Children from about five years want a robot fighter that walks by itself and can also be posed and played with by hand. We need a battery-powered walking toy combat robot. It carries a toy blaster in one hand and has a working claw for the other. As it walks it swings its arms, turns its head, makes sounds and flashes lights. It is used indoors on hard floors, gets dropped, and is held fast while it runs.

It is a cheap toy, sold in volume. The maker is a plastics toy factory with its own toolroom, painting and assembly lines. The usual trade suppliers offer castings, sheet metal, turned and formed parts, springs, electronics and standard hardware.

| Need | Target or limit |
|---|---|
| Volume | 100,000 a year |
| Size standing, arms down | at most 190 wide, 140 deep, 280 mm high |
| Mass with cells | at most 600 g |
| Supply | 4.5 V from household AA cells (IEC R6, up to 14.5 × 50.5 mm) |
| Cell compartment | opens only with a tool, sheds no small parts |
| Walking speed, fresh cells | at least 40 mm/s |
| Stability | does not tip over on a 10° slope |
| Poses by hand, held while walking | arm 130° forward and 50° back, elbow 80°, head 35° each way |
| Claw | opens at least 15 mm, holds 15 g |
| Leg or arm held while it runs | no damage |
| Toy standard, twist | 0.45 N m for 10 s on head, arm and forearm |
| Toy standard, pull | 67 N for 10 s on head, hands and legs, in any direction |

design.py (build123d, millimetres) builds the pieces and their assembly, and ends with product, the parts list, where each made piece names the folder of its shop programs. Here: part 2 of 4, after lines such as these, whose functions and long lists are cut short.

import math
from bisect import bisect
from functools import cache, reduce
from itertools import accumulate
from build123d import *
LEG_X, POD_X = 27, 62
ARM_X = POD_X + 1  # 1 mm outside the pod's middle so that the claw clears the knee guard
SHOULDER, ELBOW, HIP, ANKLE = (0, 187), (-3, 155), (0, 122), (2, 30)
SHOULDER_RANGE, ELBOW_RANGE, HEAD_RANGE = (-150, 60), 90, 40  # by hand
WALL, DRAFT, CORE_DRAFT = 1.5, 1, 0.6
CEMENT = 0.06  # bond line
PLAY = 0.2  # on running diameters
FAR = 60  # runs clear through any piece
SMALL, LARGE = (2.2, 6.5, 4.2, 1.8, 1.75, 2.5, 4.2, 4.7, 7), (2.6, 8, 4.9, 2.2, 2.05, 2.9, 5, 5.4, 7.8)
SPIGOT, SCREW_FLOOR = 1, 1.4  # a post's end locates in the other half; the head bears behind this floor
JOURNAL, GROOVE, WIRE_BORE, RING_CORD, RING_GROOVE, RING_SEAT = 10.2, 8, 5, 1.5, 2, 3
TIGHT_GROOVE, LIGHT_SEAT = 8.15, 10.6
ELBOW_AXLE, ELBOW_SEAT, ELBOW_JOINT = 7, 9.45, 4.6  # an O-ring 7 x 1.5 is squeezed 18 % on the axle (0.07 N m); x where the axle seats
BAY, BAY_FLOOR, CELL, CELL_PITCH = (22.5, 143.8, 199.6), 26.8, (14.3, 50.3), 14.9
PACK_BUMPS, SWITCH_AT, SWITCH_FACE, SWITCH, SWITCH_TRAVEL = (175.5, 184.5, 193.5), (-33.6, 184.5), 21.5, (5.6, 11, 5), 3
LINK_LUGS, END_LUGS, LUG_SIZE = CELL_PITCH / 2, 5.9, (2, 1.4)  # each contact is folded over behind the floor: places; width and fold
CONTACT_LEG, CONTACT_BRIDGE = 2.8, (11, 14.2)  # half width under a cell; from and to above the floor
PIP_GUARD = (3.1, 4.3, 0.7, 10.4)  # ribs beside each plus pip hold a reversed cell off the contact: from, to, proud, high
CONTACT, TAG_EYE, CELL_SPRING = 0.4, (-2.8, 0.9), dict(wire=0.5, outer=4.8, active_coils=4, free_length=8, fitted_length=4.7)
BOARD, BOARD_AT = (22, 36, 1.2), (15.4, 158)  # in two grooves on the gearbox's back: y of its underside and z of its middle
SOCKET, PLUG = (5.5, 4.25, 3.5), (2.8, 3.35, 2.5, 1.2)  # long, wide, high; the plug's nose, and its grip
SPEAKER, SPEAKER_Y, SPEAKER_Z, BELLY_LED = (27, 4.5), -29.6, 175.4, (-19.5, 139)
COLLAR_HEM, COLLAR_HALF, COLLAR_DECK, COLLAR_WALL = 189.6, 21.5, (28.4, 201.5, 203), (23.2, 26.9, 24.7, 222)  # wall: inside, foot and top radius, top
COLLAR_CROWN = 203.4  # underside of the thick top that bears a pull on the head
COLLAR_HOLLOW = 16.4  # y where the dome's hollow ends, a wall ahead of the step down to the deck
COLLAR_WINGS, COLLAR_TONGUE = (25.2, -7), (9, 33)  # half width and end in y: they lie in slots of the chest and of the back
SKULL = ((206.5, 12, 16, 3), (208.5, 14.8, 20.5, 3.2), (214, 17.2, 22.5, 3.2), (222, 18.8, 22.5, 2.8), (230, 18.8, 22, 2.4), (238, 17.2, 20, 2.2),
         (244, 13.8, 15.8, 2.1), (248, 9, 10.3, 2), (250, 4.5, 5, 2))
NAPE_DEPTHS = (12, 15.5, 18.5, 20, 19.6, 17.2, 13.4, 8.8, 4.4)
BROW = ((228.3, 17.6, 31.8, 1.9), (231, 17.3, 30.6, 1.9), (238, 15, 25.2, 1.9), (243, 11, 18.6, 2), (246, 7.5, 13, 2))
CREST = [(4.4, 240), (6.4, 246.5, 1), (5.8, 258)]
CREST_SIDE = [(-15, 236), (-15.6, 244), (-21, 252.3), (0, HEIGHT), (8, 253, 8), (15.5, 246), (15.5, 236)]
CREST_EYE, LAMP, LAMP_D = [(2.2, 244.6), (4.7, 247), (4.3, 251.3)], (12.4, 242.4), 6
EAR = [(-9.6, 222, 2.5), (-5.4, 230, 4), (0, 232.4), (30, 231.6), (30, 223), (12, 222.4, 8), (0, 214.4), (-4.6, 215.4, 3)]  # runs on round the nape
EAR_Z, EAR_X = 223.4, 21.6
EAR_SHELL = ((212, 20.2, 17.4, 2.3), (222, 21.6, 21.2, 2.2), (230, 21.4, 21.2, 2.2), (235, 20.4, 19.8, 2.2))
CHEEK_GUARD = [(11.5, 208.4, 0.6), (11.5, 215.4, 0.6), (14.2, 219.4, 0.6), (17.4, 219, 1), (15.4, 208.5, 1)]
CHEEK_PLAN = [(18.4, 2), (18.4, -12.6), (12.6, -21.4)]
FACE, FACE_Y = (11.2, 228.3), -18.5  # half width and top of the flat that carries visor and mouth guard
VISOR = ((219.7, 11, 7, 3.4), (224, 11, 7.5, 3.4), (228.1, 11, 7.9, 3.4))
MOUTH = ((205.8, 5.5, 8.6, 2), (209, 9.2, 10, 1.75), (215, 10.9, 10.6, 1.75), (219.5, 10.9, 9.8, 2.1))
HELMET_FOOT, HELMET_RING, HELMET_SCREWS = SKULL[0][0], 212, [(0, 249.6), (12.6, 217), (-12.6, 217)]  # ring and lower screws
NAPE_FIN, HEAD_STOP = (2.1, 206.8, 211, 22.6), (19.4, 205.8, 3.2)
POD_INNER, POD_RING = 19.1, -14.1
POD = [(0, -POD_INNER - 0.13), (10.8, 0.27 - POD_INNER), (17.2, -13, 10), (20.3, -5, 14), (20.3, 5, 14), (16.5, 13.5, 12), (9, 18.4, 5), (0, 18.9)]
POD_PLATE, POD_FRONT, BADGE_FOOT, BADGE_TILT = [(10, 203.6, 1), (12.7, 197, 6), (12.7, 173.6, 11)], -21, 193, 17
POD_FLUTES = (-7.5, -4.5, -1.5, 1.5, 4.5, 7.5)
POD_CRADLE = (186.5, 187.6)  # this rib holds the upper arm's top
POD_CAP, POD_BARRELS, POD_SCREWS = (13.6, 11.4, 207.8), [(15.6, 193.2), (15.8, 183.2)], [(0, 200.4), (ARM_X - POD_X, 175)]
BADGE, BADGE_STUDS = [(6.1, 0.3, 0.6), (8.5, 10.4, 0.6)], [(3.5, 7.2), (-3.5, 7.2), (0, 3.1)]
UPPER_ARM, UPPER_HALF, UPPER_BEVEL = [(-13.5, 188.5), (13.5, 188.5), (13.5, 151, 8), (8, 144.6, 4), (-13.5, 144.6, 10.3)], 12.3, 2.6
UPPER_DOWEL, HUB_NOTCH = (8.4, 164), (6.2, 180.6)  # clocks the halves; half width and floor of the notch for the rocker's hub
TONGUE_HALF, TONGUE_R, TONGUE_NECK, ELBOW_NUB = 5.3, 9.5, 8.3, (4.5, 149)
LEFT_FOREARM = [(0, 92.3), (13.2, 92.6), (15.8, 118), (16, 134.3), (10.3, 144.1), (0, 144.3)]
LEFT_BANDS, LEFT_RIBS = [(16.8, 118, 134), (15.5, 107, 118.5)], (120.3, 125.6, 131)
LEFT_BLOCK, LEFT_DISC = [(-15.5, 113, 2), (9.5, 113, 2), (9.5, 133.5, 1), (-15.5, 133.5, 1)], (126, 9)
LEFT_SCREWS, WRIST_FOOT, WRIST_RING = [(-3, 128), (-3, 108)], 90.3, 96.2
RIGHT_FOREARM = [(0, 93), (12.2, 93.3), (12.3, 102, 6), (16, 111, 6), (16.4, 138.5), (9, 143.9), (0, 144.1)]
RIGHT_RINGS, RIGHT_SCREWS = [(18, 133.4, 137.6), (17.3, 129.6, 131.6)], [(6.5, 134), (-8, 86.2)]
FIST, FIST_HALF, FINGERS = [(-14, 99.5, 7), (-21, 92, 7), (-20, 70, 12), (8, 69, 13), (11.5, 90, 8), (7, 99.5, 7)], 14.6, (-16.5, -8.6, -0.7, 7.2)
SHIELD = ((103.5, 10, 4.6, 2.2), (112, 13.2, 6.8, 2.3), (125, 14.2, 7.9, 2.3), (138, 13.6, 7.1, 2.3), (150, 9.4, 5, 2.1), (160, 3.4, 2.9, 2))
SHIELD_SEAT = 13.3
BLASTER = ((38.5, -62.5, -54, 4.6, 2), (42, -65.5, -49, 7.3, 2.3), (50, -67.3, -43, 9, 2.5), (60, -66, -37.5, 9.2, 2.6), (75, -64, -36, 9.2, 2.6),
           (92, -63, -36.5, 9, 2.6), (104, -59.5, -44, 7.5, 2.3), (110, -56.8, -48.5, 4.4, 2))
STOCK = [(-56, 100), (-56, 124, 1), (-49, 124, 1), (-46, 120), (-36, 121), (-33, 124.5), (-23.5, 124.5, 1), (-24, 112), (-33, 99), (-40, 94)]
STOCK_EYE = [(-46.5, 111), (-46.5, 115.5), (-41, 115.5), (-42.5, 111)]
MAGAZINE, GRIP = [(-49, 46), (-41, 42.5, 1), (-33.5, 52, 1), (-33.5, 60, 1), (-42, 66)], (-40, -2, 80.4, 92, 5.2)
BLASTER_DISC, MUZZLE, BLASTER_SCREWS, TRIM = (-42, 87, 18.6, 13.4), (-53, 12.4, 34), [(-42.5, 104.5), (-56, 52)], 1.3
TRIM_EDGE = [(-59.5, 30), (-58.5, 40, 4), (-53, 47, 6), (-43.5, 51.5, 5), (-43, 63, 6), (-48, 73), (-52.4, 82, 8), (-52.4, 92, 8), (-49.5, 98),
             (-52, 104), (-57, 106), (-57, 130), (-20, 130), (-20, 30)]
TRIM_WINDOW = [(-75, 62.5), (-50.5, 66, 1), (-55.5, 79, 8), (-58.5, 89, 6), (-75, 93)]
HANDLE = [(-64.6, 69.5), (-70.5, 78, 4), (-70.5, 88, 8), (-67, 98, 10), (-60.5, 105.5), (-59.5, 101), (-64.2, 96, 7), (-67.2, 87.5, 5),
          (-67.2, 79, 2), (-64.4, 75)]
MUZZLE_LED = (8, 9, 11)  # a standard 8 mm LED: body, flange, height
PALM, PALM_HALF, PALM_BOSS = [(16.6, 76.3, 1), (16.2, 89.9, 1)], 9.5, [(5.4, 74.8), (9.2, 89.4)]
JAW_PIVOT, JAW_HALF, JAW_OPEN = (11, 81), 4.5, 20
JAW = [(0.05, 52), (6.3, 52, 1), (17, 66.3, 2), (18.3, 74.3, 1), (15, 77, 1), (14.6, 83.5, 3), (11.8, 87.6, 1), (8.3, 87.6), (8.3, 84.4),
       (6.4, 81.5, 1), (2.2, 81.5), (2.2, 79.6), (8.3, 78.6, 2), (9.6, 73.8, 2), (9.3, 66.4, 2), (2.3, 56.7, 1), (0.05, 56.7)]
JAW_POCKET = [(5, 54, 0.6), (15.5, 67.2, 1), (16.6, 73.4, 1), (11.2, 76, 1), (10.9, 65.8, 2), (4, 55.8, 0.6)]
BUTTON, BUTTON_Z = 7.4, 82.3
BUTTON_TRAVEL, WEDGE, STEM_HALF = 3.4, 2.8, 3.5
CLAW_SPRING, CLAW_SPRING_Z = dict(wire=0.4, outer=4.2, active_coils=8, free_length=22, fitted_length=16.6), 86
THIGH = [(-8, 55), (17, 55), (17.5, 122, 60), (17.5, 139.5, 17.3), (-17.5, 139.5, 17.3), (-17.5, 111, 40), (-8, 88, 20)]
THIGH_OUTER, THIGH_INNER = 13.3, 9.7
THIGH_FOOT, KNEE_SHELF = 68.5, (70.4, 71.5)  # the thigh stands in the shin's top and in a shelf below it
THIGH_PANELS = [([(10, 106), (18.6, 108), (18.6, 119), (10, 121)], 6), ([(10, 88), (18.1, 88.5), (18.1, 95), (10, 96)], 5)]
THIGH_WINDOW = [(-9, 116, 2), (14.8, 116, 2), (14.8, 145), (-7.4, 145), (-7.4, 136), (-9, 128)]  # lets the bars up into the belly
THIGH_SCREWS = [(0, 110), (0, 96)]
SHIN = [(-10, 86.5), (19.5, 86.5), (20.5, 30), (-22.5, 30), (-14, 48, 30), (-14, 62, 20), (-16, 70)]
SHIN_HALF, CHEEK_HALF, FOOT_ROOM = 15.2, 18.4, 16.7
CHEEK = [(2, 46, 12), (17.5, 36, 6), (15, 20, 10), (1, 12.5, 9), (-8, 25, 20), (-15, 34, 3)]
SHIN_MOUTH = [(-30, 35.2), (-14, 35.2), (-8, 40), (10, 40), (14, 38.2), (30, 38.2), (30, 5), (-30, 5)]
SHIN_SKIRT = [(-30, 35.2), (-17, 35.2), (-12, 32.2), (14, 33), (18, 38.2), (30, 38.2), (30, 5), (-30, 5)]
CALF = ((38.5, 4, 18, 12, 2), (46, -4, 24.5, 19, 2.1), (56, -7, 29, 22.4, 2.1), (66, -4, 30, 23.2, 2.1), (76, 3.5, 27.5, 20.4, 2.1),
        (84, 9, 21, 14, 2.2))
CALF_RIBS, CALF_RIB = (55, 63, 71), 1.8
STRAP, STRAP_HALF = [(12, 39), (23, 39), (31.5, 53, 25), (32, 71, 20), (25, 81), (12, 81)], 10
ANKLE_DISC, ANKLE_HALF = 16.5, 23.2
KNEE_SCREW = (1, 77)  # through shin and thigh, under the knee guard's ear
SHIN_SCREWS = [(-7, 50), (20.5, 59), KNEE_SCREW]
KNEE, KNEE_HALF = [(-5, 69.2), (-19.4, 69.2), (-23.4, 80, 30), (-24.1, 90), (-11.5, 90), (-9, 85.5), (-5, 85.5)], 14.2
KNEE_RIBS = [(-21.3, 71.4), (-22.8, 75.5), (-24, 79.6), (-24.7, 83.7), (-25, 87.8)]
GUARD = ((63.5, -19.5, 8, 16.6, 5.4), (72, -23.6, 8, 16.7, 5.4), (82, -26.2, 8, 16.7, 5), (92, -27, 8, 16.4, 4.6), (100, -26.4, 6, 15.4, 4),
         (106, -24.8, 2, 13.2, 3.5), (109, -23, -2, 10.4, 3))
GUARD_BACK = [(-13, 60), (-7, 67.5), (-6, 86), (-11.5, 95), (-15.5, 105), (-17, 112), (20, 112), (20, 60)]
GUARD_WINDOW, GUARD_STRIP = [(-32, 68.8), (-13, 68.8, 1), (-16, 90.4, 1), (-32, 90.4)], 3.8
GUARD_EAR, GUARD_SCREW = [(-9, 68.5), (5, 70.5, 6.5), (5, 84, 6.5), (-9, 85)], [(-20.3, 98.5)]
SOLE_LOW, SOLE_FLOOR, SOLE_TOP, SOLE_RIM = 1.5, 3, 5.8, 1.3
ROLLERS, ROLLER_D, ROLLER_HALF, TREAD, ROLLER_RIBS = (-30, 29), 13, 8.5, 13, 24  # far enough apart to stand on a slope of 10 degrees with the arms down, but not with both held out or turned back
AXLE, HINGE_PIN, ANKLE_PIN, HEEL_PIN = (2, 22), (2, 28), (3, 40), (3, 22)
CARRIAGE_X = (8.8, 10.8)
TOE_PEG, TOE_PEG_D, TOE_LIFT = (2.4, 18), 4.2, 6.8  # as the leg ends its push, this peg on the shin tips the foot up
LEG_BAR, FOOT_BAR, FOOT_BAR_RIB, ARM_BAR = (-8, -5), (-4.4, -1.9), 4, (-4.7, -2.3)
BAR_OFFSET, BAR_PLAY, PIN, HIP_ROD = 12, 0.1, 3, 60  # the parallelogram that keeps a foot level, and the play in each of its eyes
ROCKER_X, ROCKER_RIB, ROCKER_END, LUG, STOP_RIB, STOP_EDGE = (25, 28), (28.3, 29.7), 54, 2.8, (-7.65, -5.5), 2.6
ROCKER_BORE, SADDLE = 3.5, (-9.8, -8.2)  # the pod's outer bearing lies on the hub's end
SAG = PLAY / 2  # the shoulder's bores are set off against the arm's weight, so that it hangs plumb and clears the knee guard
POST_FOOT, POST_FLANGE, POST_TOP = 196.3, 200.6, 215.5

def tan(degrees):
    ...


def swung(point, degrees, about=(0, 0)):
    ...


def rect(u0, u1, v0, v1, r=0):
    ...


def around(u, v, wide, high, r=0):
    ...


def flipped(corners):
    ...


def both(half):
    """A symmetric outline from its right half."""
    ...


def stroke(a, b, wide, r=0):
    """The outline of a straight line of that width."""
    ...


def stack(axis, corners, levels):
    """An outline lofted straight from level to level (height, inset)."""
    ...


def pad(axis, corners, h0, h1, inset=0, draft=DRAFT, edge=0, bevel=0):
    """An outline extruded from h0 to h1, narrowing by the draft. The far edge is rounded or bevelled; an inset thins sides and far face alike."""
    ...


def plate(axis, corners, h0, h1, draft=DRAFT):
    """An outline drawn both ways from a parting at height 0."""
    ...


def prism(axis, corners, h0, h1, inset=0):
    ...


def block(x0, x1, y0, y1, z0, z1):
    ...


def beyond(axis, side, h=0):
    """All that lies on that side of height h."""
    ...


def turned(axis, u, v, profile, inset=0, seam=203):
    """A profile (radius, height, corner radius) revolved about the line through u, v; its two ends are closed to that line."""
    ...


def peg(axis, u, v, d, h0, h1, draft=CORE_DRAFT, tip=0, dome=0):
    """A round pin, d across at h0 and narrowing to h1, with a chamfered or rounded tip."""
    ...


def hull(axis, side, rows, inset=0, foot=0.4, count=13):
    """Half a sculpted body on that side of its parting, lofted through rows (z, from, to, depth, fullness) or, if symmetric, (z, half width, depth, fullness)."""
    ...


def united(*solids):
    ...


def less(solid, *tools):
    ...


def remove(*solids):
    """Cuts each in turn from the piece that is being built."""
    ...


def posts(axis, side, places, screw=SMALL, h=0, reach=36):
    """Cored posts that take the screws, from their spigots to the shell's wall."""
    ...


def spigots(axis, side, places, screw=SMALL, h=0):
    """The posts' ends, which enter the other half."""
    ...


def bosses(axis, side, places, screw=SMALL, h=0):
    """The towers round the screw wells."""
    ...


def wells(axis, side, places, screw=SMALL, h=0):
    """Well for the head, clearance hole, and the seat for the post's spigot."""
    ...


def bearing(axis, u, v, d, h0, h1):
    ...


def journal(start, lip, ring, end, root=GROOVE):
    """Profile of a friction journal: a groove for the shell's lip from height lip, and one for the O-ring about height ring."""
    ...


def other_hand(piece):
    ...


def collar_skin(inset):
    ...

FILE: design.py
@cache
def make_collar():
    """A dome under the chin with the neck's bearing, and a deck whose wings slide into the chest and whose tongue the back shell takes."""
    (deck, low, top), (half, front), (tongue_half, rear) = COLLAR_DECK, COLLAR_WINGS, COLLAR_TONGUE
    with BuildPart() as collar:
        add(collar_skin(0) & pad("z", [(-COLLAR_HALF, -40), (COLLAR_HALF, -40), (COLLAR_HALF, 4), (12, 18), (-12, 18), (-COLLAR_HALF, 4)], COLLAR_HEM,
                                 210, draft=CORE_DRAFT))
        add(bearing("z", 0, 0, 2 * deck, low, top) & block(-half, half, 3.6, 40, 0, 300))
        add([prism("z", rect(-tongue_half, tongue_half, 20, rear, 1), low, top), *(block(s * 16, s * half, front, 4, low, top) for s in (1, -1))])
        add(less(collar_skin(WALL), peg("z", 0, 0, JOURNAL + 3, POST_FLANGE + 0.15, 210, -DRAFT), beyond("z", 1, COLLAR_CROWN),
                 pad("z", rect(-half, half, COLLAR_HOLLOW, rear), low, 210, draft=-DRAFT)), mode=Mode.SUBTRACT)
        add(peg("z", 0, 0, JOURNAL + 0.3, POST_FLANGE, 208, 0.5), mode=Mode.SUBTRACT)
    return collar.part


def head_stops():
    radius, _, wide = HEAD_STOP
    return [[swung(c[:2], s * HEAD_RANGE) for c in rect(-s * (NAPE_FIN[0] - 0.08), -s * (NAPE_FIN[0] + wide), radius, COLLAR_WALL[0] + 0.8)]
            for s in (1, -1)]


@cache
def make_neck_guard():
    """Stands behind the helmet, cemented to the collar's deck."""
    (inside, foot, crown, high), low = COLLAR_WALL, COLLAR_DECK[2] + CEMENT
    with BuildPart() as guard:
        add(turned("z", 0, 0, [(foot, low), (foot - 0.1, 208), (crown, high, 0.6)])
            & prism("x", [(3.7, 200), (4, 208), (11, high + 0.5), (40, high + 0.5), (40, 200)], -40, 40))
        add(peg("z", 0, 0, 2 * inside, low - 1, high + 1, -CORE_DRAFT), mode=Mode.SUBTRACT)
        add([pad("z", corners, HEAD_STOP[1], NAPE_FIN[2], draft=CORE_DRAFT) for corners in head_stops()])
    return guard.part


# Electrics
def make_cell():
    d, length = CELL
    with BuildPart() as cell:
        add(turned("z", 0, 0, [(d / 2 - 0.4, 0), (d / 2, 0.5), (d / 2, length - 1.7), (d / 2 - 0.4, length - 1.2), (2.55, length - 1.2),
                               (2.55, length)]))
    return cell.part


def lug_corners(u, length):
    return [(u - LUG_SIZE[0] / 2, 0.2), (u - LUG_SIZE[0] / 2, -length), (u + LUG_SIZE[0] / 2, -length), (u + LUG_SIZE[0] / 2, 0.2)]


LUG_FOLDED = WALL + 0.05 + CONTACT
LUG_FLAT = LUG_FOLDED + LUG_SIZE[1]


def link_outline(lug):
    """A bridge between two legs, each under a cell; y = 0 is on the bay's floor."""
    (low, top), inner, outer = CONTACT_BRIDGE, LINK_LUGS - CONTACT_LEG, LINK_LUGS + CONTACT_LEG
    return both([(inner, low, 0.4), (inner, 0.2, 0.4), *lug_corners(LINK_LUGS, lug), (outer, 0.2, 0.4), (outer, top, 1)])


def terminal_outline(lug):
    """Ends the row; its slots take the ribs beside a plus pip, and its tag passes through the floor to be soldered."""
    (low, top), inner, outer = CONTACT_BRIDGE, PIP_GUARD[1] + 0.2, END_LUGS + 1.4
    return both([(1.5, -4.5, 0.6), (1.5, 0.2), (CONTACT_LEG, 0.2, 0.4), (CONTACT_LEG, low, 0.4), (inner, low, 0.4), (inner, 0.2),
                 *lug_corners(END_LUGS, lug), (outer, 0.2), (outer, top, 1)])


def lug_folds(place):
    return [block(u - LUG_SIZE[0] / 2, u + LUG_SIZE[0] / 2, -LUG_FOLDED, CONTACT - LUG_FOLDED, -LUG_SIZE[1], CONTACT) for u in (-place, place)]


def make_link_contact():
    with BuildPart() as contact:
        add([prism("z", link_outline(LUG_FOLDED), 0, CONTACT), *lug_folds(LINK_LUGS)])
    return contact.part


def make_end_contact():
    with BuildPart() as contact:
        add([prism("z", terminal_outline(LUG_FOLDED), 0, CONTACT), *lug_folds(END_LUGS)])
        add(bearing("z", 0, *TAG_EYE, -1, 1), mode=Mode.SUBTRACT)
    return contact.part


def make_cell_spring():
    return coil(CELL_SPRING)


def make_board():
    with BuildPart() as board:
        add(prism("z", around(0, 0, *BOARD[:2]), 0, BOARD[2]))
    return board.part


def plug_nose(grow=0):
    """Its two keys let it in one way up only."""
    long, wide, high, _ = PLUG
    half, low, top = wide / 2 + grow, (SOCKET[2] - high) / 2 - grow, (SOCKET[2] + high) / 2 + grow
    return prism("x", both([(half - 0.6, low), (half - 0.6, low + 0.7), (half, low + 0.7), (half, top)]), -long, 0)


def make_socket():
    """Lies on the board at z = 0, its mouth at x = 0."""
    long, wide, high = SOCKET
    with BuildPart() as socket:
        add([block(1.3 - long, 0, -wide / 2, wide / 2, 0, high), block(-long, 1.3 - long, -wide / 2, wide / 2, 0, 1.6)])
        add(plug_nose(-0.01), mode=Mode.SUBTRACT)
    return socket.part


def make_plug():
    with BuildPart() as plug:
        add([plug_nose(), block(0, PLUG[3], -SOCKET[1] / 2, SOCKET[1] / 2, 0.3, SOCKET[2])])
    return plug.part


def make_switch():
    """Slide switch, its face at y = 0."""
    wide, long, deep = SWITCH
    with BuildPart() as switch:
        add([block(-wide / 2, wide / 2, -deep, 0, -long / 2, long / 2),
             *(block(-0.5, 0.5, -deep - 2.5, -deep, z - 0.2, z + 0.2) for z in (-3, 0, 3))])
        add(block(-1.55, 1.55, -2.5, 1, -1.5 - SWITCH_TRAVEL / 2, 1.5 + SWITCH_TRAVEL / 2), mode=Mode.SUBTRACT)
    return switch.part


def make_switch_knob():
    with BuildPart() as knob:
        add(block(-1.5, 1.5, -2.45, 4, -1.5, 1.5))
    return knob.part


def make_speaker():
    """Its diaphragm faces -y from y = 0."""
    d, high = SPEAKER
    with BuildPart() as speaker:
        add(turned("y", 0, 0, [(0, 0.6), (d / 2 - 1.2, 0.3), (d / 2 - 1.2, 0), (d / 2, 0), (d / 2, 2), (7, 2.8), (7, high)]))
    return speaker.part


def led(d, flange, high):
    """Flange on z = 0, legs below."""
    with BuildPart() as lamp:
        add([turned("z", 0, 0, [(flange / 2, 0), (flange / 2, 1), (d / 2, 1), (d / 2, high, d / 2 - 0.15)]), block(-1.5, 1.5, -0.25, 0.25, -4, 0)])
    return lamp.part


# Head
NAPE = tuple((*r[:2], depth, 2.2) for r, depth in zip(SKULL, NAPE_DEPTHS))


def face_flat(inset=0):
    return pad("y", rect(-FACE[0] - inset, FACE[0] + inset, 195, FACE[1] + inset), FACE_Y + inset, -FAR, draft=-CORE_DRAFT)


@cache
def helmet_skin(side, inset):
    """Skull, crest, lamps and ear plates; in front also the brow and the flat of the face."""
    crest = pad("y", both(CREST), -side * (1 + inset), side * (15.6 if inset and side < 0 else 24), inset) & prism("x", CREST_SIDE, -9, 9, inset)
    lamps = [turned("y", s * LAMP[0], LAMP[1],
                    [(LAMP_D / 2 + 0.1, -side * 3), (LAMP_D / 2 - 0.1, side * (14 if side < 0 else 9), 1.2 if side < 0 else 2.7)], inset)
             for s in (1, -1)]
    plates = [hull("y", side, EAR_SHELL, count=6) & stack("x", EAR, [(-23, 1), (-17, -0.4), (17, -0.4), (23, 1)])] * (not inset)
    if side > 0:
        return united(hull("y", 1, NAPE, inset), crest, *lamps, *plates)
    return united(hull("y", -1, SKULL, inset), hull("y", -1, BROW, inset, 0.7, 7), crest, *lamps, *plates).cut(face_flat(inset))


def ear_dish(side):
    """The side core that forms the dish in an ear, and the stud in its middle."""
    dish = turned("x", 0, EAR_Z, [(1.6, side * (EAR_X - 2.2)), (5.2, side * (EAR_X + 0.3)), (5.3, side * (EAR_X + 1))])
    stud = peg("x", 0, EAR_Z, 2.6, side * (EAR_X - 2.5), side * (EAR_X - 0.7), 4, dome=0.9)
    return dish.cut(stud).fuse(pad("x", around(0, EAR_Z, 12, 12), side * (EAR_X + 0.6), side * FAR, draft=-2))


def helmet_openings():
    """Lip and O-ring seat round the neck post."""
    return [bearing("z", 0, 0, GROOVE + 0.3, HELMET_FOOT - 1, HELMET_FOOT + 2),
            bearing("z", 0, 0, LIGHT_SEAT, HELMET_FOOT + WALL + 0.12, HELMET_RING + 3)]


def ring_shelf(side):
    return pad("y", rect(-8, 8, HELMET_RING - RING_SEAT / 2, HELMET_RING + RING_SEAT / 2), -side * 0.2, side * 30, draft=-0.5)


def helmet_windows():
    return [pad("y", rect(-8.5, 8.5, 221.4, 226.4, 1), FACE_Y + 3, -FAR, draft=-DRAFT), pad("y", both(CREST_EYE), -15.4, -FAR, draft=-DRAFT)]


@cache
def make_helmet_front():
    with BuildPart() as helmet:
        add(helmet_skin(-1, 0))
        add([pad("y", corners, -3, -25) & prism("z", both(CHEEK_PLAN), 200, 230) for corners in (CHEEK_GUARD, flipped(CHEEK_GUARD))])
        vents = [pad("y", around(s * 14.5, z, 4.6, 0.9), -14.5, -25, draft=-DRAFT) for s in (1, -1) for z in (210.6, 212.7, 214.8)]
        remove(*(less(vent, prism("z", both(CHEEK_PLAN), 200, 230, 0.6), hull("y", -1, SKULL, 0.3)) for vent in vents))
        add([hull("y", -1, SKULL, -0.7) & pad("y", [(s * 13.2, 236.8), (s * 16.8, 236.2), (s * 17.8, 230.4), (s * 15.4, 234.2)], -5, -20,
                                              draft=CORE_DRAFT) for s in (1, -1)])  # ridges on the temples
        add([peg("y", s * LAMP[0], LAMP[1], LAMP_D + 0.9, 1, -9.5, 1, tip=0.3) for s in (1, -1)])  # the lamps' housings
        remove(*(prism("y", around(s * 14.3, 224.6, 5, 0.6), -11, -FAR).cut(hull("y", -1, SKULL, 0.3)) for s in (1, -1)))  # seams under the brow
        remove(less(helmet_skin(-1, WALL), ring_shelf(-1), *posts("y", -1, HELMET_SCREWS)), beyond("y", 1))
        remove(*helmet_openings(), *helmet_windows(), ear_dish(1), ear_dish(-1))
        add([peg("y", 0, 248.1, 5, -15, -17.6, 2, dome=1.6), *spigots("y", -1, HELMET_SCREWS)])
    return helmet.part


@cache
def make_helmet_back():
    with BuildPart() as helmet:
        add([helmet_skin(1, 0), pad("y", rect(-NAPE_FIN[0], *NAPE_FIN[:3]), 11, NAPE_FIN[3], draft=CORE_DRAFT)])
        remove(less(helmet_skin(1, WALL), ring_shelf(1), pad("y", rect(-6, 6, 246.1, 260), -0.2, 30, draft=-CORE_DRAFT),
                    *bosses("y", 1, HELMET_SCREWS[1:])), beyond("y", -1))
        remove(*helmet_openings(), *wells("y", 1, HELMET_SCREWS), ear_dish(1), ear_dish(-1))
    return helmet.part


def face_cap(rows, inset):
    return Pos(0, FACE_Y - CEMENT, 0) * hull("y", -1, rows, inset, count=6)


def nose(grow=0):
    return pad("y", both([(5 + grow, 217), (3 + grow, 221.2 + grow)]), FACE_Y - CEMENT + 10 * grow, FACE_Y - 8.2 - 10 * grow, draft=CORE_DRAFT)


@cache
def make_visor():
    with BuildPart() as visor:
        add(face_cap(VISOR, 0))
        remove(face_cap(VISOR, 1.2), beyond("y", 1, FACE_Y - CEMENT), nose(0.15))
    return visor.part


@cache
def make_mouth_guard():
    with BuildPart() as guard:
        add([face_cap(MOUTH, 0), nose(), face_cap(MOUTH, -0.9) & pad("y", both([(2.2, 206.4), (3, 213.5)]), FACE_Y - 3, -FAR)])
        add([prism("y", around(0, z, 4, 0.8), FACE_Y - 3, -FAR).cut(face_cap(MOUTH, 0.35)) for z in (215.6, 217.4)], mode=Mode.SUBTRACT)
        remove(*(prism("y", stroke((s * 8, 216.5), (s * 5.2, 210), 0.5), FACE_Y - 3, -FAR).cut(face_cap(MOUTH, 0.3)) for s in (1, -1)))  # panel lines
        remove(face_cap(MOUTH, 1.3), beyond("y", 1, FACE_Y - CEMENT))
    return guard.part


# Arms
def badge_facet(inset):
    return prism("x", [(5, 165), (POD_FRONT, 165), (POD_FRONT, BADGE_FOOT), swung((POD_FRONT, 215), -BADGE_TILT, (POD_FRONT, BADGE_FOOT)), (5, 214)],
                 -30, 30, inset)


@cache
def pod_skin(side, inset):
    """Ball, cap and the housings of two barrels; in front also the barrels and the plate."""
    foot, crown, top = POD_CAP
    parts = [turned("x", *SHOULDER, POD, inset, 180 if side > 0 else 0),
             turned("z", 0, 0, [(foot, 198), (crown, top - 0.2, 1), (0, top)], inset, -90 * side)]
    parts += [turned("y", *p, [(4.9, -side * 3), (4.6, side * (9.5 if side < 0 else 12.5), 1.2 if side < 0 else 4)], inset) for p in POD_BARRELS]
    if side < 0:
        parts += [turned("y", *p, [(3.6, -1), (3.4, -14), (2, -16.2, 1)], inset) for p in POD_BARRELS]
        parts += [pad("y", both(POD_PLATE), 1 + inset, POD_FRONT - 2, inset) & badge_facet(inset)]
    return united(*parts)


def pod_openings():
    """The upper arm's socket, which the screws draw onto its four bevels; lip, O-ring seat and saddle for the rocker's hub."""
    flat, deep = UPPER_HALF - UPPER_BEVEL, UPPER_ARM[1][0]
    face = deep - (flat + 1) * tan(DRAFT)
    quarter = [(UPPER_HALF + 0.3, 0), (UPPER_HALF + 0.1, face - UPPER_BEVEL - 0.1), (flat - 0.3, face + 0.3)]
    socket = both([*((x, -y) for x, y in quarter[:0:-1]), *quarter])
    return [prism("z", [(x + ARM_X - POD_X, y) for x, y in socket], 160, UPPER_ARM[0][1] + 0.3),
            bearing("x", *SHOULDER, GROOVE + 0.3, -25, -15), bearing("x", *SHOULDER, JOURNAL + PLAY, WALL - POD_INNER, SADDLE[0] - 1.2),
            bearing("x", SHOULDER[0], SHOULDER[1] - SAG, JOURNAL + PLAY, SADDLE[0] - 1, ROCKER_END - POD_X + 0.3)]


def ring_rib(side):
    return pad("y", rect(POD_RING - RING_SEAT / 2, POD_RING + RING_SEAT / 2 - 0.2, SHOULDER[1] - 8, SHOULDER[1] + 8), -side * 0.2, side * 30,
               draft=-0.5)


def saddle(side, end=SADDLE[1]):
    return pad("y", rect(SADDLE[0], end, SHOULDER[1] + STOP_EDGE, SHOULDER[1] + 22), -side * 0.2, side * 30, draft=-0.5)


def arm_cradle(side):
    return pad("y", rect(POD_RING + 0.5, 25, *POD_CRADLE), -side * 0.2, side * 30, draft=-0.5)


def badge_place():
    return Pos(0, POD_FRONT, BADGE_FOOT) * Rot(-BADGE_TILT, 0, 0)


def badge_hole():
    return peg("y", 0, BADGE_FOOT + 5.2, 3.4, POD_FRONT + 5, -FAR, -DRAFT)


@cache
def make_left_pod_front():
    """Its saddle runs on past the hub's end, where the rocker's lug meets it."""
    with BuildPart() as pod:
        add(pod_skin(-1, 0))
        foot, crown, top = POD_CAP
        fluted = turned("z", 0, 0, [(foot + 0.5, 198), (crown + 0.55, top - 0.7)], seam=90)
        add([fluted & pad("y", around(u, 204.5, 1.5, 8), -6, -20) for u in POD_FLUTES])
        add([turned("y", *p, [(1.6, -15), (1.5, -16.6), (0.8, -16.6), (0.7, -17)]) for p in POD_BARRELS])  # stepped tips on the barrels' noses
        remove(less(pod_skin(-1, WALL), ring_rib(-1), arm_cradle(-1), saddle(-1, STOP_RIB[1]), *posts("y", -1, POD_SCREWS)), beyond("y", 1))
        remove(*pod_openings()[1:], pod_openings()[0].cut(peg("y", *POD_SCREWS[1], SMALL[6] + 0.04, 1, -30, -CORE_DRAFT)), badge_hole())
        add(spigots("y", -1, POD_SCREWS))
    return pod.part


@cache
def make_left_pod_back():
    with BuildPart() as pod:
        add(pod_skin(1, 0))
        remove(less(pod_skin(1, WALL), ring_rib(1), arm_cradle(1), saddle(1), *bosses("y", 1, POD_SCREWS)), beyond("y", -1))
        remove(*pod_openings()[1:], pod_openings()[0].cut(peg("y", *POD_SCREWS[1], SMALL[8] + 0.04, -1, 30, -CORE_DRAFT)), *wells("y", 1, POD_SCREWS))
    return pod.part


def make_right_pod_front():
    return other_hand(make_left_pod_front())


def make_right_pod_back():
    return other_hand(make_left_pod_back())


@cache
def make_badge():
    with BuildPart() as badge:
        add([pad("y", both(BADGE), -CEMENT, -1.3, draft=4), peg("y", 0, 5.4, 3, -0.5, 1.2, 20)])
        add([peg("y", *p, 3.4, -1, -2.4, 3, dome=1.2) for p in BADGE_STUDS])
    return badge.part


@cache
def upper_arm_skin(inset):
    return pad("x", UPPER_ARM, -1 - inset, UPPER_HALF, inset, bevel=UPPER_BEVEL)


def upper_arm_openings():
    """The fork, whose ends stop the elbow; holes for the pod's lower screw boss; the notch for the rocker's hub and the wires."""
    (y, z), neck, level = ELBOW, TONGUE_NECK + 0.05, POD_SCREWS[1][1]
    return [pad("x", [(-25, z + neck), (y, z + neck), (y + neck, z), (y + neck, 135), (-25, 135)], -1, TONGUE_HALF + 0.25),
            bearing("y", 0, level, SMALL[8] + 0.4, 5, 20), bearing("y", 0, level, SMALL[6] + 0.45, -5, -20),
            pad("x", rect(-HUB_NOTCH[0], HUB_NOTCH[0], HUB_NOTCH[1], 195), -1, 20)]


def upper_arm_half(towers):
    with BuildPart() as arm:
        add([upper_arm_skin(0), peg("x", *ELBOW_NUB, 4.4, 10, UPPER_HALF + 0.9, 3, dome=0.8),
             pad("x", rect(12, 14.1, 151.5, 164), -0.5, 6.5, draft=3)])
        remove(upper_arm_skin(WALL), beyond("x", -1), *upper_arm_openings())
        add(peg("x", *ELBOW, 13.4, TONGUE_HALF + 0.1, UPPER_HALF - 1, -DRAFT).cut(peg("x", *ELBOW, 11, TONGUE_HALF - 1, UPPER_HALF, 1)))  # guides the tongue
        add([*towers, peg("x", *UPPER_DOWEL, SMALL[6], 0, UPPER_HALF - 1, -CORE_DRAFT)])
    return arm.part


@cache
def make_upper_arm_post_half():
    with BuildPart() as arm:
        add(upper_arm_half([peg("x", *ELBOW, SMALL[6], ELBOW_JOINT, UPPER_HALF - 1, -CORE_DRAFT), *spigots("x", 1, [ELBOW], h=ELBOW_JOINT)]))
        remove(peg("x", *ELBOW, SMALL[4] + 0.04, ELBOW_JOINT - 0.5, UPPER_HALF - WALL),
               turned("x", *UPPER_DOWEL, [(1.35, -0.1), (1.05, 0.3), (0.98, 6)]))
    return arm.part


@cache
def make_upper_arm_screw_half():
    """Its hollow axle runs through the tongue and the O-ring in it, and is screwed home on the other half's post."""
    r = ELBOW_AXLE / 2
    with BuildPart() as arm:
        add(other_hand(upper_arm_half([])))
        add([turned("x", *ELBOW, [(r + 0.1, 1 - UPPER_HALF), (r - 0.035, ELBOW_JOINT - 0.7), (r - 0.5, ELBOW_JOINT)]),
             peg("x", *UPPER_DOWEL, 2.02, -0.5, 2.5, tip=0.3)])
        add(wells("x", -1, [ELBOW], h=ELBOW_JOINT), mode=Mode.SUBTRACT)
    return arm.part


def tongue(side, inset):
    (y, z), neck = ELBOW, TONGUE_NECK
    return [pad("x", rect(y - neck, y + neck, 139, z - 2), -side * (1 + inset), side * (TONGUE_HALF - 0.1), inset),
            turned("x", y, z, [(TONGUE_R + 0.05, -side * (1 + inset)), (TONGUE_R - 0.05, side * TONGUE_HALF)], inset)]


def elbow_eye(side):
    return peg("x", *ELBOW, ELBOW_SEAT + 2.2, -side * 0.2, side * 9, -DRAFT)


def elbow_bore(side):
    return peg("x", *ELBOW, ELBOW_AXLE + 0.2, side * 0.5, side * 9, -CORE_DRAFT)


def elbow_seat(side):
    """Half the groove of the elbow's O-ring."""
    return bearing("x", *ELBOW, ELBOW_SEAT, -side, side * (RING_GROOVE / 2 + 0.05))


def round_forearm(profile, side, inset=0):
    return turned("z", 0, ELBOW[0], profile, inset, 180 if side > 0 else 0)


def hoop(radius, low, top, side):
    return round_forearm([(5, low - 0.5), (radius, low), (radius + 0.05, top), (5, top + 0.5)], side)


@cache
def left_forearm_skin(side, inset):
    parts = [round_forearm(LEFT_FOREARM, side, inset), round_forearm([(0, WRIST_FOOT - 0.05), (10.8, WRIST_FOOT + 0.1), (11, 98)], side, inset),
             *tongue(side, inset)]
    if side < 0:
        parts += [pad("x", LEFT_BLOCK, 1 + inset, -17.6, inset, bevel=2.5), pad("x", rect(-13, 7, 128, 143.4), 1.2 + inset, -11.4, inset, 3)]
    return united(*parts)


def wrist_bores():
    return [bearing("z", 0, ELBOW[0], GROOVE + 0.3, 85, 93), bearing("z", 0, ELBOW[0], LIGHT_SEAT, WRIST_FOOT + WALL, WRIST_RING + 2)]


def left_forearm_half(side, towers):
    y, (level, disc) = ELBOW[0], LEFT_DISC
    with BuildPart() as forearm:
        add(left_forearm_skin(side, 0))
        add([hoop(*band, side) for band in LEFT_BANDS])
        add(turned("y", 0, level, [(0, y - 18.6), (disc / 2, y - 18.4, 0.6), (disc / 2 + 0.2, y - 17), (disc / 2 + 2, y - 16.6), (disc / 2 + 2, y),
                                   (disc / 2 + 2, y + 16.6), (disc / 2 + 0.2, y + 17), (disc / 2, y + 18.4, 0.6), (0, y + 18.6)],
                   seam=180 if side > 0 else 0))
        add([pad("x", rect(y + 9, y + back, low, top), -side * 0.5, side * 5, draft=2)
             for low, top, back in ((93.5, 103, 16), (106, 109, 17.4), (110.5, 113, 17.6))])  # catches on the back
        if side > 0:
            add([hoop(17.8, z - 0.7, z + 0.7, side) & block(5, 30, y - 12, y + 12, 0, 300) for z in LEFT_RIBS])
            add([round_forearm([(13.9, 93.4), (15.2, 106)], side) & pad("x", rect(y + u, y + u + 7, 92, 108), 3, 20) for u in (-11, 4)])  # cuff plates
            add([hoop(16.2, 108.5, 116.5, side) & pad("x", around(y + 7, 112.5, 8, 7, 1), 3, 20)])
        else:
            add([round_forearm([(14.2, 95), (15.6, 108)], side) & pad("x", rect(y - 13, y - 7.5, 96, 107, 1), -3, -20),
                 *(pad("x", rect(y - 14.6, y - 4, z - 0.7, z + 0.7), -3, -13.5) for z in (122.5, 126, 129.5))])
        seat = pad("x", rect(y - 8, y + 8, WRIST_RING - RING_SEAT / 2, WRIST_RING + RING_SEAT / 2), -side * 0.2, side * 20, draft=-0.5)
        remove(less(left_forearm_skin(side, WALL), seat, elbow_eye(side), *towers), beyond("x", -side), elbow_bore(side), elbow_seat(side),
               *wrist_bores())
    return forearm.part


@cache
def make_left_forearm_outer():
    with BuildPart() as forearm:
        add(left_forearm_half(1, posts("x", 1, LEFT_SCREWS)))
        add(spigots("x", 1, LEFT_SCREWS))
    return forearm.part


@cache
def make_left_forearm_inner():
    with BuildPart() as forearm:
        add(left_forearm_half(-1, bosses("x", -1, LEFT_SCREWS)))
        add(wells("x", -1, LEFT_SCREWS), mode=Mode.SUBTRACT)
    return forearm.part


def fist(side, inset):
    return pad("x", FIST, -side * (1 + abs(inset)), side * FIST_HALF, inset, edge=6.2)


@cache
def right_forearm_skin(side, inset):
    """The outer half has the flat that the shield is cemented to."""
    y = ELBOW[0]
    flat = [pad("x", [(y - 12, 105), (y + 12, 105), (y + 14.6, 113), (y + 14.6, 138), (y - 14.6, 138), (y - 14.6, 113)], 1.2 + inset, -SHIELD_SEAT,
                inset)] * (side < 0)
    return united(round_forearm(RIGHT_FOREARM, side, inset), fist(side, inset), *tongue(side, inset), *flat)


def right_forearm_openings(side):
    """For the blaster's grip, and for its wires at the top of the tongue."""
    y, z = ELBOW
    return [pad("x", rect(-30, -12, GRIP[2] - 0.1, GRIP[3] + 0.1), -side, side * (GRIP[4] + 0.1)),
            pad("x", rect(y - 4.5, y + 4, z + 6.5, z + 12), -side, side * 1.8)]

def right_forearm_half(side, towers):
    y = ELBOW[0]
    with BuildPart() as forearm:
        add(right_forearm_skin(side, 0))
        add([fist(side, -1.3) & pad("x", [(u - 3.4, 60), (u + 3.4, 60), (u + 3.4, 79, 3), (u - 3.4, 79, 3)], -side * 0.3, side * 20, draft=CORE_DRAFT)
             for u in FINGERS])
        add(pad("x", rect(y - 17.5, y - 14, 112, 138), -side * 0.5, side * 2.2, draft=3))  # rib along the seam
        if side > 0:
            add([hoop(*ring, side) for ring in RIGHT_RINGS])
            add(fist(side, -1.6) & pad("x", [(-23, 80.5), (-14, 80.5, 2), (-11.5, 97, 3), (-19, 97)], -0.2, 20))  # thumb
            add(round_forearm([(16.7, 112), (17.1, 128)], side)
                & pad("x", [(y - 13.5, 112.5), (y - 5, 112.5), (y - 5, 120), (y - 8, 123), (y - 8, 127.5), (y - 13.5, 127.5)], 3, 25))
            add([prism("x", around(y - 9.5, z, 4.5, 0.8), 3, 25).cut(round_forearm([(16.3, 110), (16.5, 128)], side)) for z in (114.6, 116.8, 119)],
                mode=Mode.SUBTRACT)
            seams = [((y - 4.5, 120), (y + 8, 119)), ((y + 8, 113), (y + 8, 127.5))]
            remove(*(prism("x", stroke(a, b, 0.6), 3, 25).cut(round_forearm(RIGHT_FOREARM, side, 0.3)) for a, b in seams))
        remove(less(right_forearm_skin(side, WALL), elbow_eye(side), *towers), beyond("x", -side), elbow_bore(side), elbow_seat(side),
               *right_forearm_openings(side))
    return forearm.part


@cache
def make_right_forearm_outer():
    with BuildPart() as forearm:
        add(right_forearm_half(-1, posts("x", -1, RIGHT_SCREWS)))
        add(spigots("x", -1, RIGHT_SCREWS))
    return forearm.part


@cache
def make_right_forearm_inner():
    with BuildPart() as forearm:
        add(right_forearm_half(1, bosses("x", 1, RIGHT_SCREWS)))
        add(wells("x", 1, RIGHT_SCREWS), mode=Mode.SUBTRACT)
    return forearm.part


def shield_skin(inset):
    return Pos(-SHIELD_SEAT - CEMENT, ELBOW[0], 0) * hull("x", -1, SHIELD, inset, count=8)


@cache
def make_shield():
    with BuildPart() as shield:
        add([shield_skin(0), *(shield_skin(-0.8) & pad("x", around(ELBOW[0], z, 40, 2), 0.1 - SHIELD_SEAT, -30) for z in (118.5, 123.5, 128.5))])
        remove(shield_skin(1.3), beyond("x", 1, -SHIELD_SEAT - CEMENT), round_forearm(RIGHT_FOREARM, -1, -0.15))
    return shield.part


def blaster_hull(inset):
    return hull("x", 1, BLASTER, inset, 0.4 - min(inset, 0) / 4, 11)


def muzzle(inset):
    y, d, tip = MUZZLE
    return turned("z", 0, y, [(0, tip - 0.1), (d / 2 - 0.8, tip), (d / 2, tip + 3), (d / 2, 50)], inset, 180)


@cache
def blaster_skin(inset):
    """The half toward the body: barrel, stock, magazine, drum, muzzle and grip."""
    foot, (y, z, drum, high) = -1 - inset, BLASTER_DISC
    return united(blaster_hull(inset), pad("x", STOCK, foot, 6.3, inset, bevel=1), pad("x", MAGAZINE, foot, 4.6, inset), muzzle(inset),
                  turned("x", y, z, [(drum / 2 + 0.2, -3), (drum / 2, high, 2)], inset), pad("x", rect(*GRIP[:4]), foot, GRIP[4], inset))


def blaster_openings():
    """The seat of the muzzle LED, and the way for its wires out of the grip."""
    (y, _, tip), (d, flange, _) = MUZZLE, MUZZLE_LED
    seat = turned("z", 0, y, [(d / 2 + 0.06, tip - 1), (d / 2 + 0.06, tip + 6.4), (flange / 2 + 0.15, tip + 6.45), (flange / 2 + 0.15, tip + 7.55),
                              (3, tip + 7.6), (3, tip + 10)], seam=180)
    return [seat, pad("x", rect(-18.5, -13.2, GRIP[3] - 3, GRIP[3] + 1), -1, 1.8)]


def blaster_windows():
    return [pad("x", STOCK_EYE, -1, 20, draft=-DRAFT), peg("x", *RIGHT_SCREWS[1], SMALL[8] + 0.15, -1, 20, -CORE_DRAFT)]


def blaster_half(towers):
    (y, z, drum, high), tip = BLASTER_DISC, MUZZLE[2]
    with BuildPart() as blaster:
        add(blaster_skin(0))
        add([pad("x", rect(-39, -34, level, level + 2.4), -0.5, 2.5, draft=2) for level in (63.5, 68.5)])  # teeth behind the magazine
        add([blaster_hull(-0.9) & pad("x", stroke(a, b, 1.8, 0.8), 1, 20) for a, b in (((-58.5, 68), (-59.5, 85)), ((-61.8, 67.5), (-61.6, 87)))])  # barrels
        add(turned("x", y, z, [(5.4, high - 0.6), (6.4, high + 0.5)]), mode=Mode.SUBTRACT)
        add(turned("x", y, z, [(4.8, high - 1), (2.5, high + 0.9, 4)]))
        fill = [stack("x", STOCK_EYE, [(-0.2, -1.3), (20, -1.6)]), peg("x", *RIGHT_SCREWS[1], 11, -0.2, 20, -DRAFT),
                turned("z", 0, MUZZLE[0], [(5.9, tip), (5.9, tip + 9)],
                       seam=180).fuse(pad("x", rect(MUZZLE[0] - 5.9, MUZZLE[0] + 5.9, tip, tip + 9), 0.5, 12, draft=-DRAFT))]
        remove(*less(blaster_skin(WALL), *fill, *towers).solids(), beyond("x", -1), *blaster_openings(), *blaster_windows())
    return blaster.part


@cache
def make_blaster_inner():
    with BuildPart() as blaster:
        add(blaster_half(bosses("x", 1, BLASTER_SCREWS)))
        add(wells("x", 1, BLASTER_SCREWS), mode=Mode.SUBTRACT)
    return blaster.part


@cache
def make_blaster_outer():
    with BuildPart() as blaster:
        add(blaster_half(posts("x", 1, BLASTER_SCREWS)))
        add(spigots("x", 1, BLASTER_SCREWS))
    return other_hand(blaster.part)


def trim_windows():
    return [pad("x", corners, -1, 25, draft=-DRAFT) for corners in (TRIM_EDGE, TRIM_WINDOW)]


@cache
def trim():
    """Silver cowl over nose, side and hood, with half of the carrying handle."""
    with BuildPart() as cowl:
        add([blaster_hull(-TRIM), *(blaster_hull(-TRIM - 0.8) & pad("x", stroke((-72, z - 1), (-57.5 + (z - 50) * 0.6, z + 1.5), 2.6, 1.2), -0.2, 20)
                                    for z in (49, 53.5, 58))])
        add(turned("x", -48, 58, [(4.1, 6), (4, 11), (1.8, 12.8, 3)]))
        add(prism("x", stroke((-54.4, 91), (-55, 101), 0.5), 3, 25).cut(blaster_hull(0.3 - TRIM)), mode=Mode.SUBTRACT)  # seam of the hood
        add(trim_windows(), mode=Mode.SUBTRACT)
        add(pad("x", HANDLE, -0.5, 4.2, bevel=0.8))
        remove(blaster_hull(-CEMENT), muzzle(-0.15), beyond("x", -1))
    return cowl.part


def trim_hole():
    return peg("x", *BLASTER_SCREWS[1], SMALL[7] + 0.2, 5, 20, -DRAFT)


@cache
def make_trim_inner():
    with BuildPart() as cowl:
        add(trim())
        add(trim_hole(), mode=Mode.SUBTRACT)
    return cowl.part


def make_trim_outer():
    return other_hand(trim())


JAW_SCREWS, JAW_JOINT = [(s * JAW_PIVOT[0], JAW_PIVOT[1]) for s in (1, -1)], JAW_HALF + 0.2
PALM_FACE = PALM_HALF + 1.1
STEM = (JAW[10][1] + 0.1, JAW[10][1] + 1.8)  # the button's stem lies over both jaws' tails, and so centres the shut claw


@cache
def palm_skin(side, inset):
    return pad("y", both(PALM), -side * (1 + inset), side * PALM_HALF, inset,
               bevel=1.6).fuse(pad("y", both(PALM_BOSS), -side * (1.2 + inset), side * PALM_FACE, inset))


def palm_openings():
    """Slots for the jaws, and the hollow of the wrist."""
    return [*(plate("y", rect(s * 3.6, s * 25, 70, 83.5), -JAW_JOINT, JAW_JOINT) for s in (1, -1)),
            turned("z", 0, 0, [(WIRE_BORE / 2, 87), (WIRE_BORE / 2, 101)])]


def palm_half(side):
    with BuildPart() as palm:
        add([palm_skin(side, 0), turned("z", 0, 0, [*journal(89, WRIST_FOOT, WRIST_RING, WRIST_RING + 2.6), (0, WRIST_RING + 2.7)], seam=-90 * side)])
        remove(palm_skin(side, WALL), beyond("y", -side), *palm_openings())
    return palm.part


@cache
def make_palm_front():
    with BuildPart() as palm:
        add(palm_half(-1))
        add([peg("y", *p, SMALL[6] - 0.1, JAW_JOINT + SPIGOT, 1 - PALM_HALF, -0.5).fuse(peg("y", *p, 6, -JAW_JOINT, 1 - PALM_HALF, -DRAFT))
             for p in JAW_SCREWS])
        remove(bearing("y", 0, BUTTON_Z, BUTTON + PLAY, -6, -20), *(peg("y", *p, SMALL[4], JAW_JOINT + 2, -7.5) for p in JAW_SCREWS))
    return palm.part


@cache
def make_palm_back():
    with BuildPart() as palm:
        add(palm_half(1))
        add([*(peg("y", *p, SMALL[8] + 0.8, JAW_JOINT, PALM_HALF - 1, -DRAFT) for p in JAW_SCREWS),
             pad("y", rect(-STEM_HALF - 1.3, STEM_HALF + 1.3, STEM[0] - 1.3, STEM[1] + 1.3), JAW_JOINT, PALM_FACE - 1, draft=-DRAFT)])
        remove(*wells("y", 1, JAW_SCREWS, h=JAW_JOINT),
               pad("y", rect(-STEM_HALF - 0.08, STEM_HALF + 0.08, STEM[0] - 0.15, STEM[1] + 0.15), JAW_HALF, PALM_FACE - WALL, draft=0.5))
        add(turned("y", 0, BUTTON_Z, [(3.3, PALM_FACE - 0.4), (3.7, PALM_FACE + 1)]), mode=Mode.SUBTRACT)
    return palm.part


@cache
def make_left_jaw():
    """Its inner tail lies under the button's wedge, its upper one takes the spring; cored from behind."""
    with BuildPart() as jaw:
        add(plate("y", JAW, -JAW_HALF, JAW_HALF, CORE_DRAFT))
        add(turned("x", 0, CLAW_SPRING_Z, [(0.9, JAW[7][0] - 1.6), (1.5, JAW[7][0] + 0.5)]))
        remove(pad("y", JAW_POCKET, JAW_HALF + 0.1, 1.7 - JAW_HALF, draft=CORE_DRAFT), turned("y", *JAW_PIVOT, [(2.3, -5), (2.24, 0), (2.3, 5)]))
        add(prism("y", [(8, 50), (21, 66), (22, 76), (11.1, 76.6), (11, 65.8), (3.4, 55.2), (0.8, 55.2), (0.8, 50)], -JAW_HALF - 1, 0.5 - JAW_HALF),
            mode=Mode.SUBTRACT)  # leaves a raised gripping edge
        remove(*(prism("y", stroke(a, b, 0.5), -JAW_HALF - 1, 0.8 - JAW_HALF) for a, b in (((11.6, 68), (18, 69.5)), ((7.6, 60), (12, 57.6)))))  # segment lines
    return jaw.part


def make_right_jaw():
    return other_hand(make_left_jaw())


@cache
def make_button():
    """Knob, flange, the wedge that opens the jaws, and the stem that guides it."""
    wall = WALL - PALM_FACE
    flange = wall + 1.05
    with BuildPart() as button:
        add(turned("y", 0, BUTTON_Z, [(BUTTON / 2 - 0.1, -PALM_FACE - BUTTON_TRAVEL - 0.3, 1), (BUTTON / 2, wall), (BUTTON / 2 + 0.7, wall),
                                      (BUTTON / 2 + 0.7, flange)]))
        add(prism("x", [(wall, STEM[0] - WEDGE), (flange, STEM[0] - WEDGE), (flange + BUTTON_TRAVEL, STEM[0]),
                        (flange + BUTTON_TRAVEL, STEM[1] - 0.1), (wall, STEM[1])], -STEM_HALF - 0.1, STEM_HALF + 0.1)
            & peg("y", 0, BUTTON_Z, 10.2, wall - 0.3, 0))
        add(pad("y", rect(-STEM_HALF, STEM_HALF, STEM[0] - 0.06, STEM[1] + 0.06), flange - 0.1, PALM_FACE - WALL - BUTTON_TRAVEL, draft=0.5))
        add(peg("y", 0, BUTTON_Z, 4.6, -20, -PALM_FACE - 0.8, 1).cut(peg("y", 0, BUTTON_Z, 2.2, -21, -10, -1)), mode=Mode.SUBTRACT)
    return button.part


def make_claw_spring():
    return coil(CLAW_SPRING)


# Legs
@cache
def thigh_skin(side, inset):
    return pad("x", THIGH, -side * (1 + inset), side * (THIGH_OUTER if side > 0 else THIGH_INNER), inset, edge=7.5 if side > 0 else 5)


def thigh_trim(side):
    """The parting, the open end that stands in the shin, and the hole for the knee screw's post or boss."""
    hole = peg("x", *KNEE_SCREW, (SMALL[6] if side > 0 else SMALL[8]) + 0.15, 0, side * 20, -CORE_DRAFT)
    return [beyond("x", -side), pad("x", rect(-30, 30, 50, THIGH_FOOT), -side, side * 20, draft=-DRAFT), hole]


def thigh_window():
    return pad("x", THIGH_WINDOW, 1, -20, draft=-DRAFT)


def thigh_panels(side):
    return [pad("x", corners, -side * 0.5, side * half, draft=4) for corners, half in THIGH_PANELS]


THIGH_JOINT = LEG_BAR[1] + 2.1  # the thigh's screw bosses meet just outside the leg bar


@cache
def make_left_thigh_outer():
    with BuildPart() as thigh:
        add([thigh_skin(1, 0), *thigh_panels(1)])
        hip_boss = peg("x", *HIP, 6.4, LEG_BAR[1] + 0.1, 20, -CORE_DRAFT)
        remove(thigh_skin(1, WALL), *thigh_trim(1))
        add([b & thigh_skin(1, WALL / 2).fuse(block(-10, 1, -6, 6, 85, 128)) for b in (hip_boss, *posts("x", 1, THIGH_SCREWS, h=THIGH_JOINT))])
        add(pad("x", around(*RODS[1], 1.3, 7), HIP_ROD / 2 - LEG_X + 0.3, 20, draft=-0.5) & thigh_skin(1, WALL / 2))  # end stop of the rear rod
        add(turned("x", *HIP, [(PIN / 2 + 0.5, LEG_BAR[1] - 0.1), (PIN / 2 + 0.12, LEG_BAR[1] + 0.6), ((PIN + BAR_PLAY) / 2, HIP_ROD / 2 - LEG_X + 0.2),
                               (1.1, HIP_ROD / 2 - LEG_X + 0.2), (0.95, 12)]), mode=Mode.SUBTRACT)
    return thigh.part


@cache
def make_left_thigh_inner():
    with BuildPart() as thigh:
        add([thigh_skin(-1, 0), *thigh_panels(-1)])
        remove(less(thigh_skin(-1, WALL), *bosses("x", -1, THIGH_SCREWS, h=THIGH_JOINT)), *thigh_trim(-1))
        remove(thigh_window(), *wells("x", -1, THIGH_SCREWS, h=THIGH_JOINT))
    return thigh.part


@cache
def shin_skin(inset):
    """The outer half of the left shin: shank, ankle cheek and disc, calf, strap and knee."""
    foot = -1 - inset
    return united(pad("x", SHIN, foot, SHIN_HALF, inset, bevel=2.2), pad("x", CHEEK, foot, CHEEK_HALF, inset, bevel=1), hull("x", 1, CALF, inset),
                  turned("x", *ANKLE, [(ANKLE_DISC / 2 + 0.4, -3), (ANKLE_DISC / 2, ANKLE_HALF, 2)], inset),
                  pad("x", STRAP, foot, STRAP_HALF, inset, bevel=0.6),
                  pad("x", KNEE, foot, KNEE_HALF, inset, bevel=3))


@cache
def shin_openings(side):
    """The mouths for the foot, and the socket of the outer or the inner half of the thigh."""
    socket = thigh_skin(side, -0.08) & beyond("z", 1, THIGH_FOOT - 2)
    return [pad("x", SHIN_MOUTH, -2, 13.4, draft=DRAFT), pad("x", SHIN_SKIRT, -2, FOOT_ROOM, draft=DRAFT), socket if side > 0 else other_hand(socket)]


@cache
def shin_outside():
    with BuildPart() as shin:
        add(shin_skin(0))
        add([hull("x", 1, CALF, -1.2) & pad("x", rect(8, 40, z - CALF_RIB / 2 - 0.2, z + CALF_RIB / 2 + 0.2), -0.2, 26, draft=CORE_DRAFT)
             for z in CALF_RIBS])
        add([pad("x", around(y + 5, z, 10, 3.3, 1.3), -0.6, KNEE_HALF + 0.7, draft=CORE_DRAFT)
             & pad("x", around(y + 9, z, 20, 24), -1, KNEE_HALF + 0.6, bevel=3.6) for y, z in KNEE_RIBS])
        add(pad("x", [(-20.6, 35.6), (-15, 36), (-15, 40), (-18.8, 40)], -0.5, 5, draft=3))  # tongue on the lip
        add(pad("x", STRAP, -0.7, 2.4, -0.4, 3) & prism("x", rect(24, 40, 42, 79), -1, 5))  # band along the strap
        add(turned("x", *ANKLE, [(5.2, ANKLE_HALF - 0.5), (5.6, ANKLE_HALF + 0.5)]), mode=Mode.SUBTRACT)
    return shin.part


def shin_half(side, towers):
    """Shell with the thigh's socket, the blind boss for the ankle pin and the peg that lifts the toe."""
    with BuildPart() as shin:
        add(shin_outside())
        shelf = pad("x", rect(-15.5, 35, *KNEE_SHELF), -0.2, 30, draft=-0.5)
        mouth, skirt, socket = shin_openings(side)
        remove(less(shin_skin(WALL), shelf, *towers), beyond("x", -1), mouth, skirt, socket.cut(towers[-1]))
        add([peg("x", *ANKLE, 5.6, ANKLE_HALF - 1, CARRIAGE_X[1] + 0.25), peg("x", *TOE_PEG, TOE_PEG_D + 0.06, CHEEK_HALF - 0.8, 12.4, tip=0.3)])
        r = (ANKLE_PIN[0] + BAR_PLAY) / 2
        add(turned("x", *ANKLE, [(r + 0.5, CARRIAGE_X[1] + 0.2), (r + 0.04, CARRIAGE_X[1] + 0.7), (r - 0.04, ANKLE_PIN[1] / 2 + 0.2)]), mode=Mode.SUBTRACT)
    return shin.part


@cache
def make_left_shin_outer():
    with BuildPart() as shin:
        add(shin_half(1, posts("x", 1, SHIN_SCREWS)))
        add(spigots("x", 1, SHIN_SCREWS))
    return shin.part


@cache
def make_left_shin_inner():
    with BuildPart() as shin:
        add(other_hand(shin_half(-1, bosses("x", 1, SHIN_SCREWS))))
        add(wells("x", -1, SHIN_SCREWS), mode=Mode.SUBTRACT)
    return shin.part


GUARD_WALL = 1.4


@cache
def guard_skin(inset):
    return hull("x", 1, GUARD, inset, count=9)


def guard_window():
    return pad("x", GUARD_WINDOW, GUARD_STRIP, 25, draft=-2)


def guard_hem():
    """The lower edge lies on the shank."""
    return pad("x", [(-15, 58), (-16.3, 68), (0, 68), (0, 58)], -2, SHIN_HALF + 0.1)


def guard_half(towers):
    """Shield with its window for the shin's ribs and the ear that is cemented to the shank."""
    with BuildPart() as guard:
        add(guard_skin(0))
        add(guard_skin(-0.6) & pad("x", rect(-35, -17.5, 99.5, 112), -0.3, 4.5, draft=3))  # raised tab on the crown
        add(less(guard_skin(GUARD_WALL), *towers), mode=Mode.SUBTRACT)
        remove(pad("x", GUARD_BACK, -2, 25, draft=-DRAFT), guard_window(), guard_hem(), beyond("x", -1))
        add(pad("x", GUARD_EAR, SHIN_HALF + CEMENT, SHIN_HALF + 1.55, draft=3))
        add(turned("x", -1.5, 77.2, [(3.4, SHIN_HALF + 1.2), (3.8, SHIN_HALF + 2.3)]), mode=Mode.SUBTRACT)
    return guard.part


@cache
def make_left_guard_outer():
    with BuildPart() as guard:
        add(guard_half(posts("x", 1, GUARD_SCREW)))
        add(spigots("x", 1, GUARD_SCREW))
    return guard.part


@cache
def make_left_guard_inner():
    with BuildPart() as guard:
        add(other_hand(guard_half(bosses("x", 1, GUARD_SCREW))))
        add(wells("x", -1, GUARD_SCREW), mode=Mode.SUBTRACT)
    return guard.part


FOOT_INSET = SOLE_RIM + 0.15
HEEL = (ANKLE[0] + BAR_OFFSET, ANKLE[1])
RODS = [HIP, (HIP[0] + BAR_OFFSET, HIP[1])]
AXLE_Z, AXLE_D, CARRIAGE_ROOM = ROLLER_D / 2, AXLE[0], CARRIAGE_X[1] + 0.3
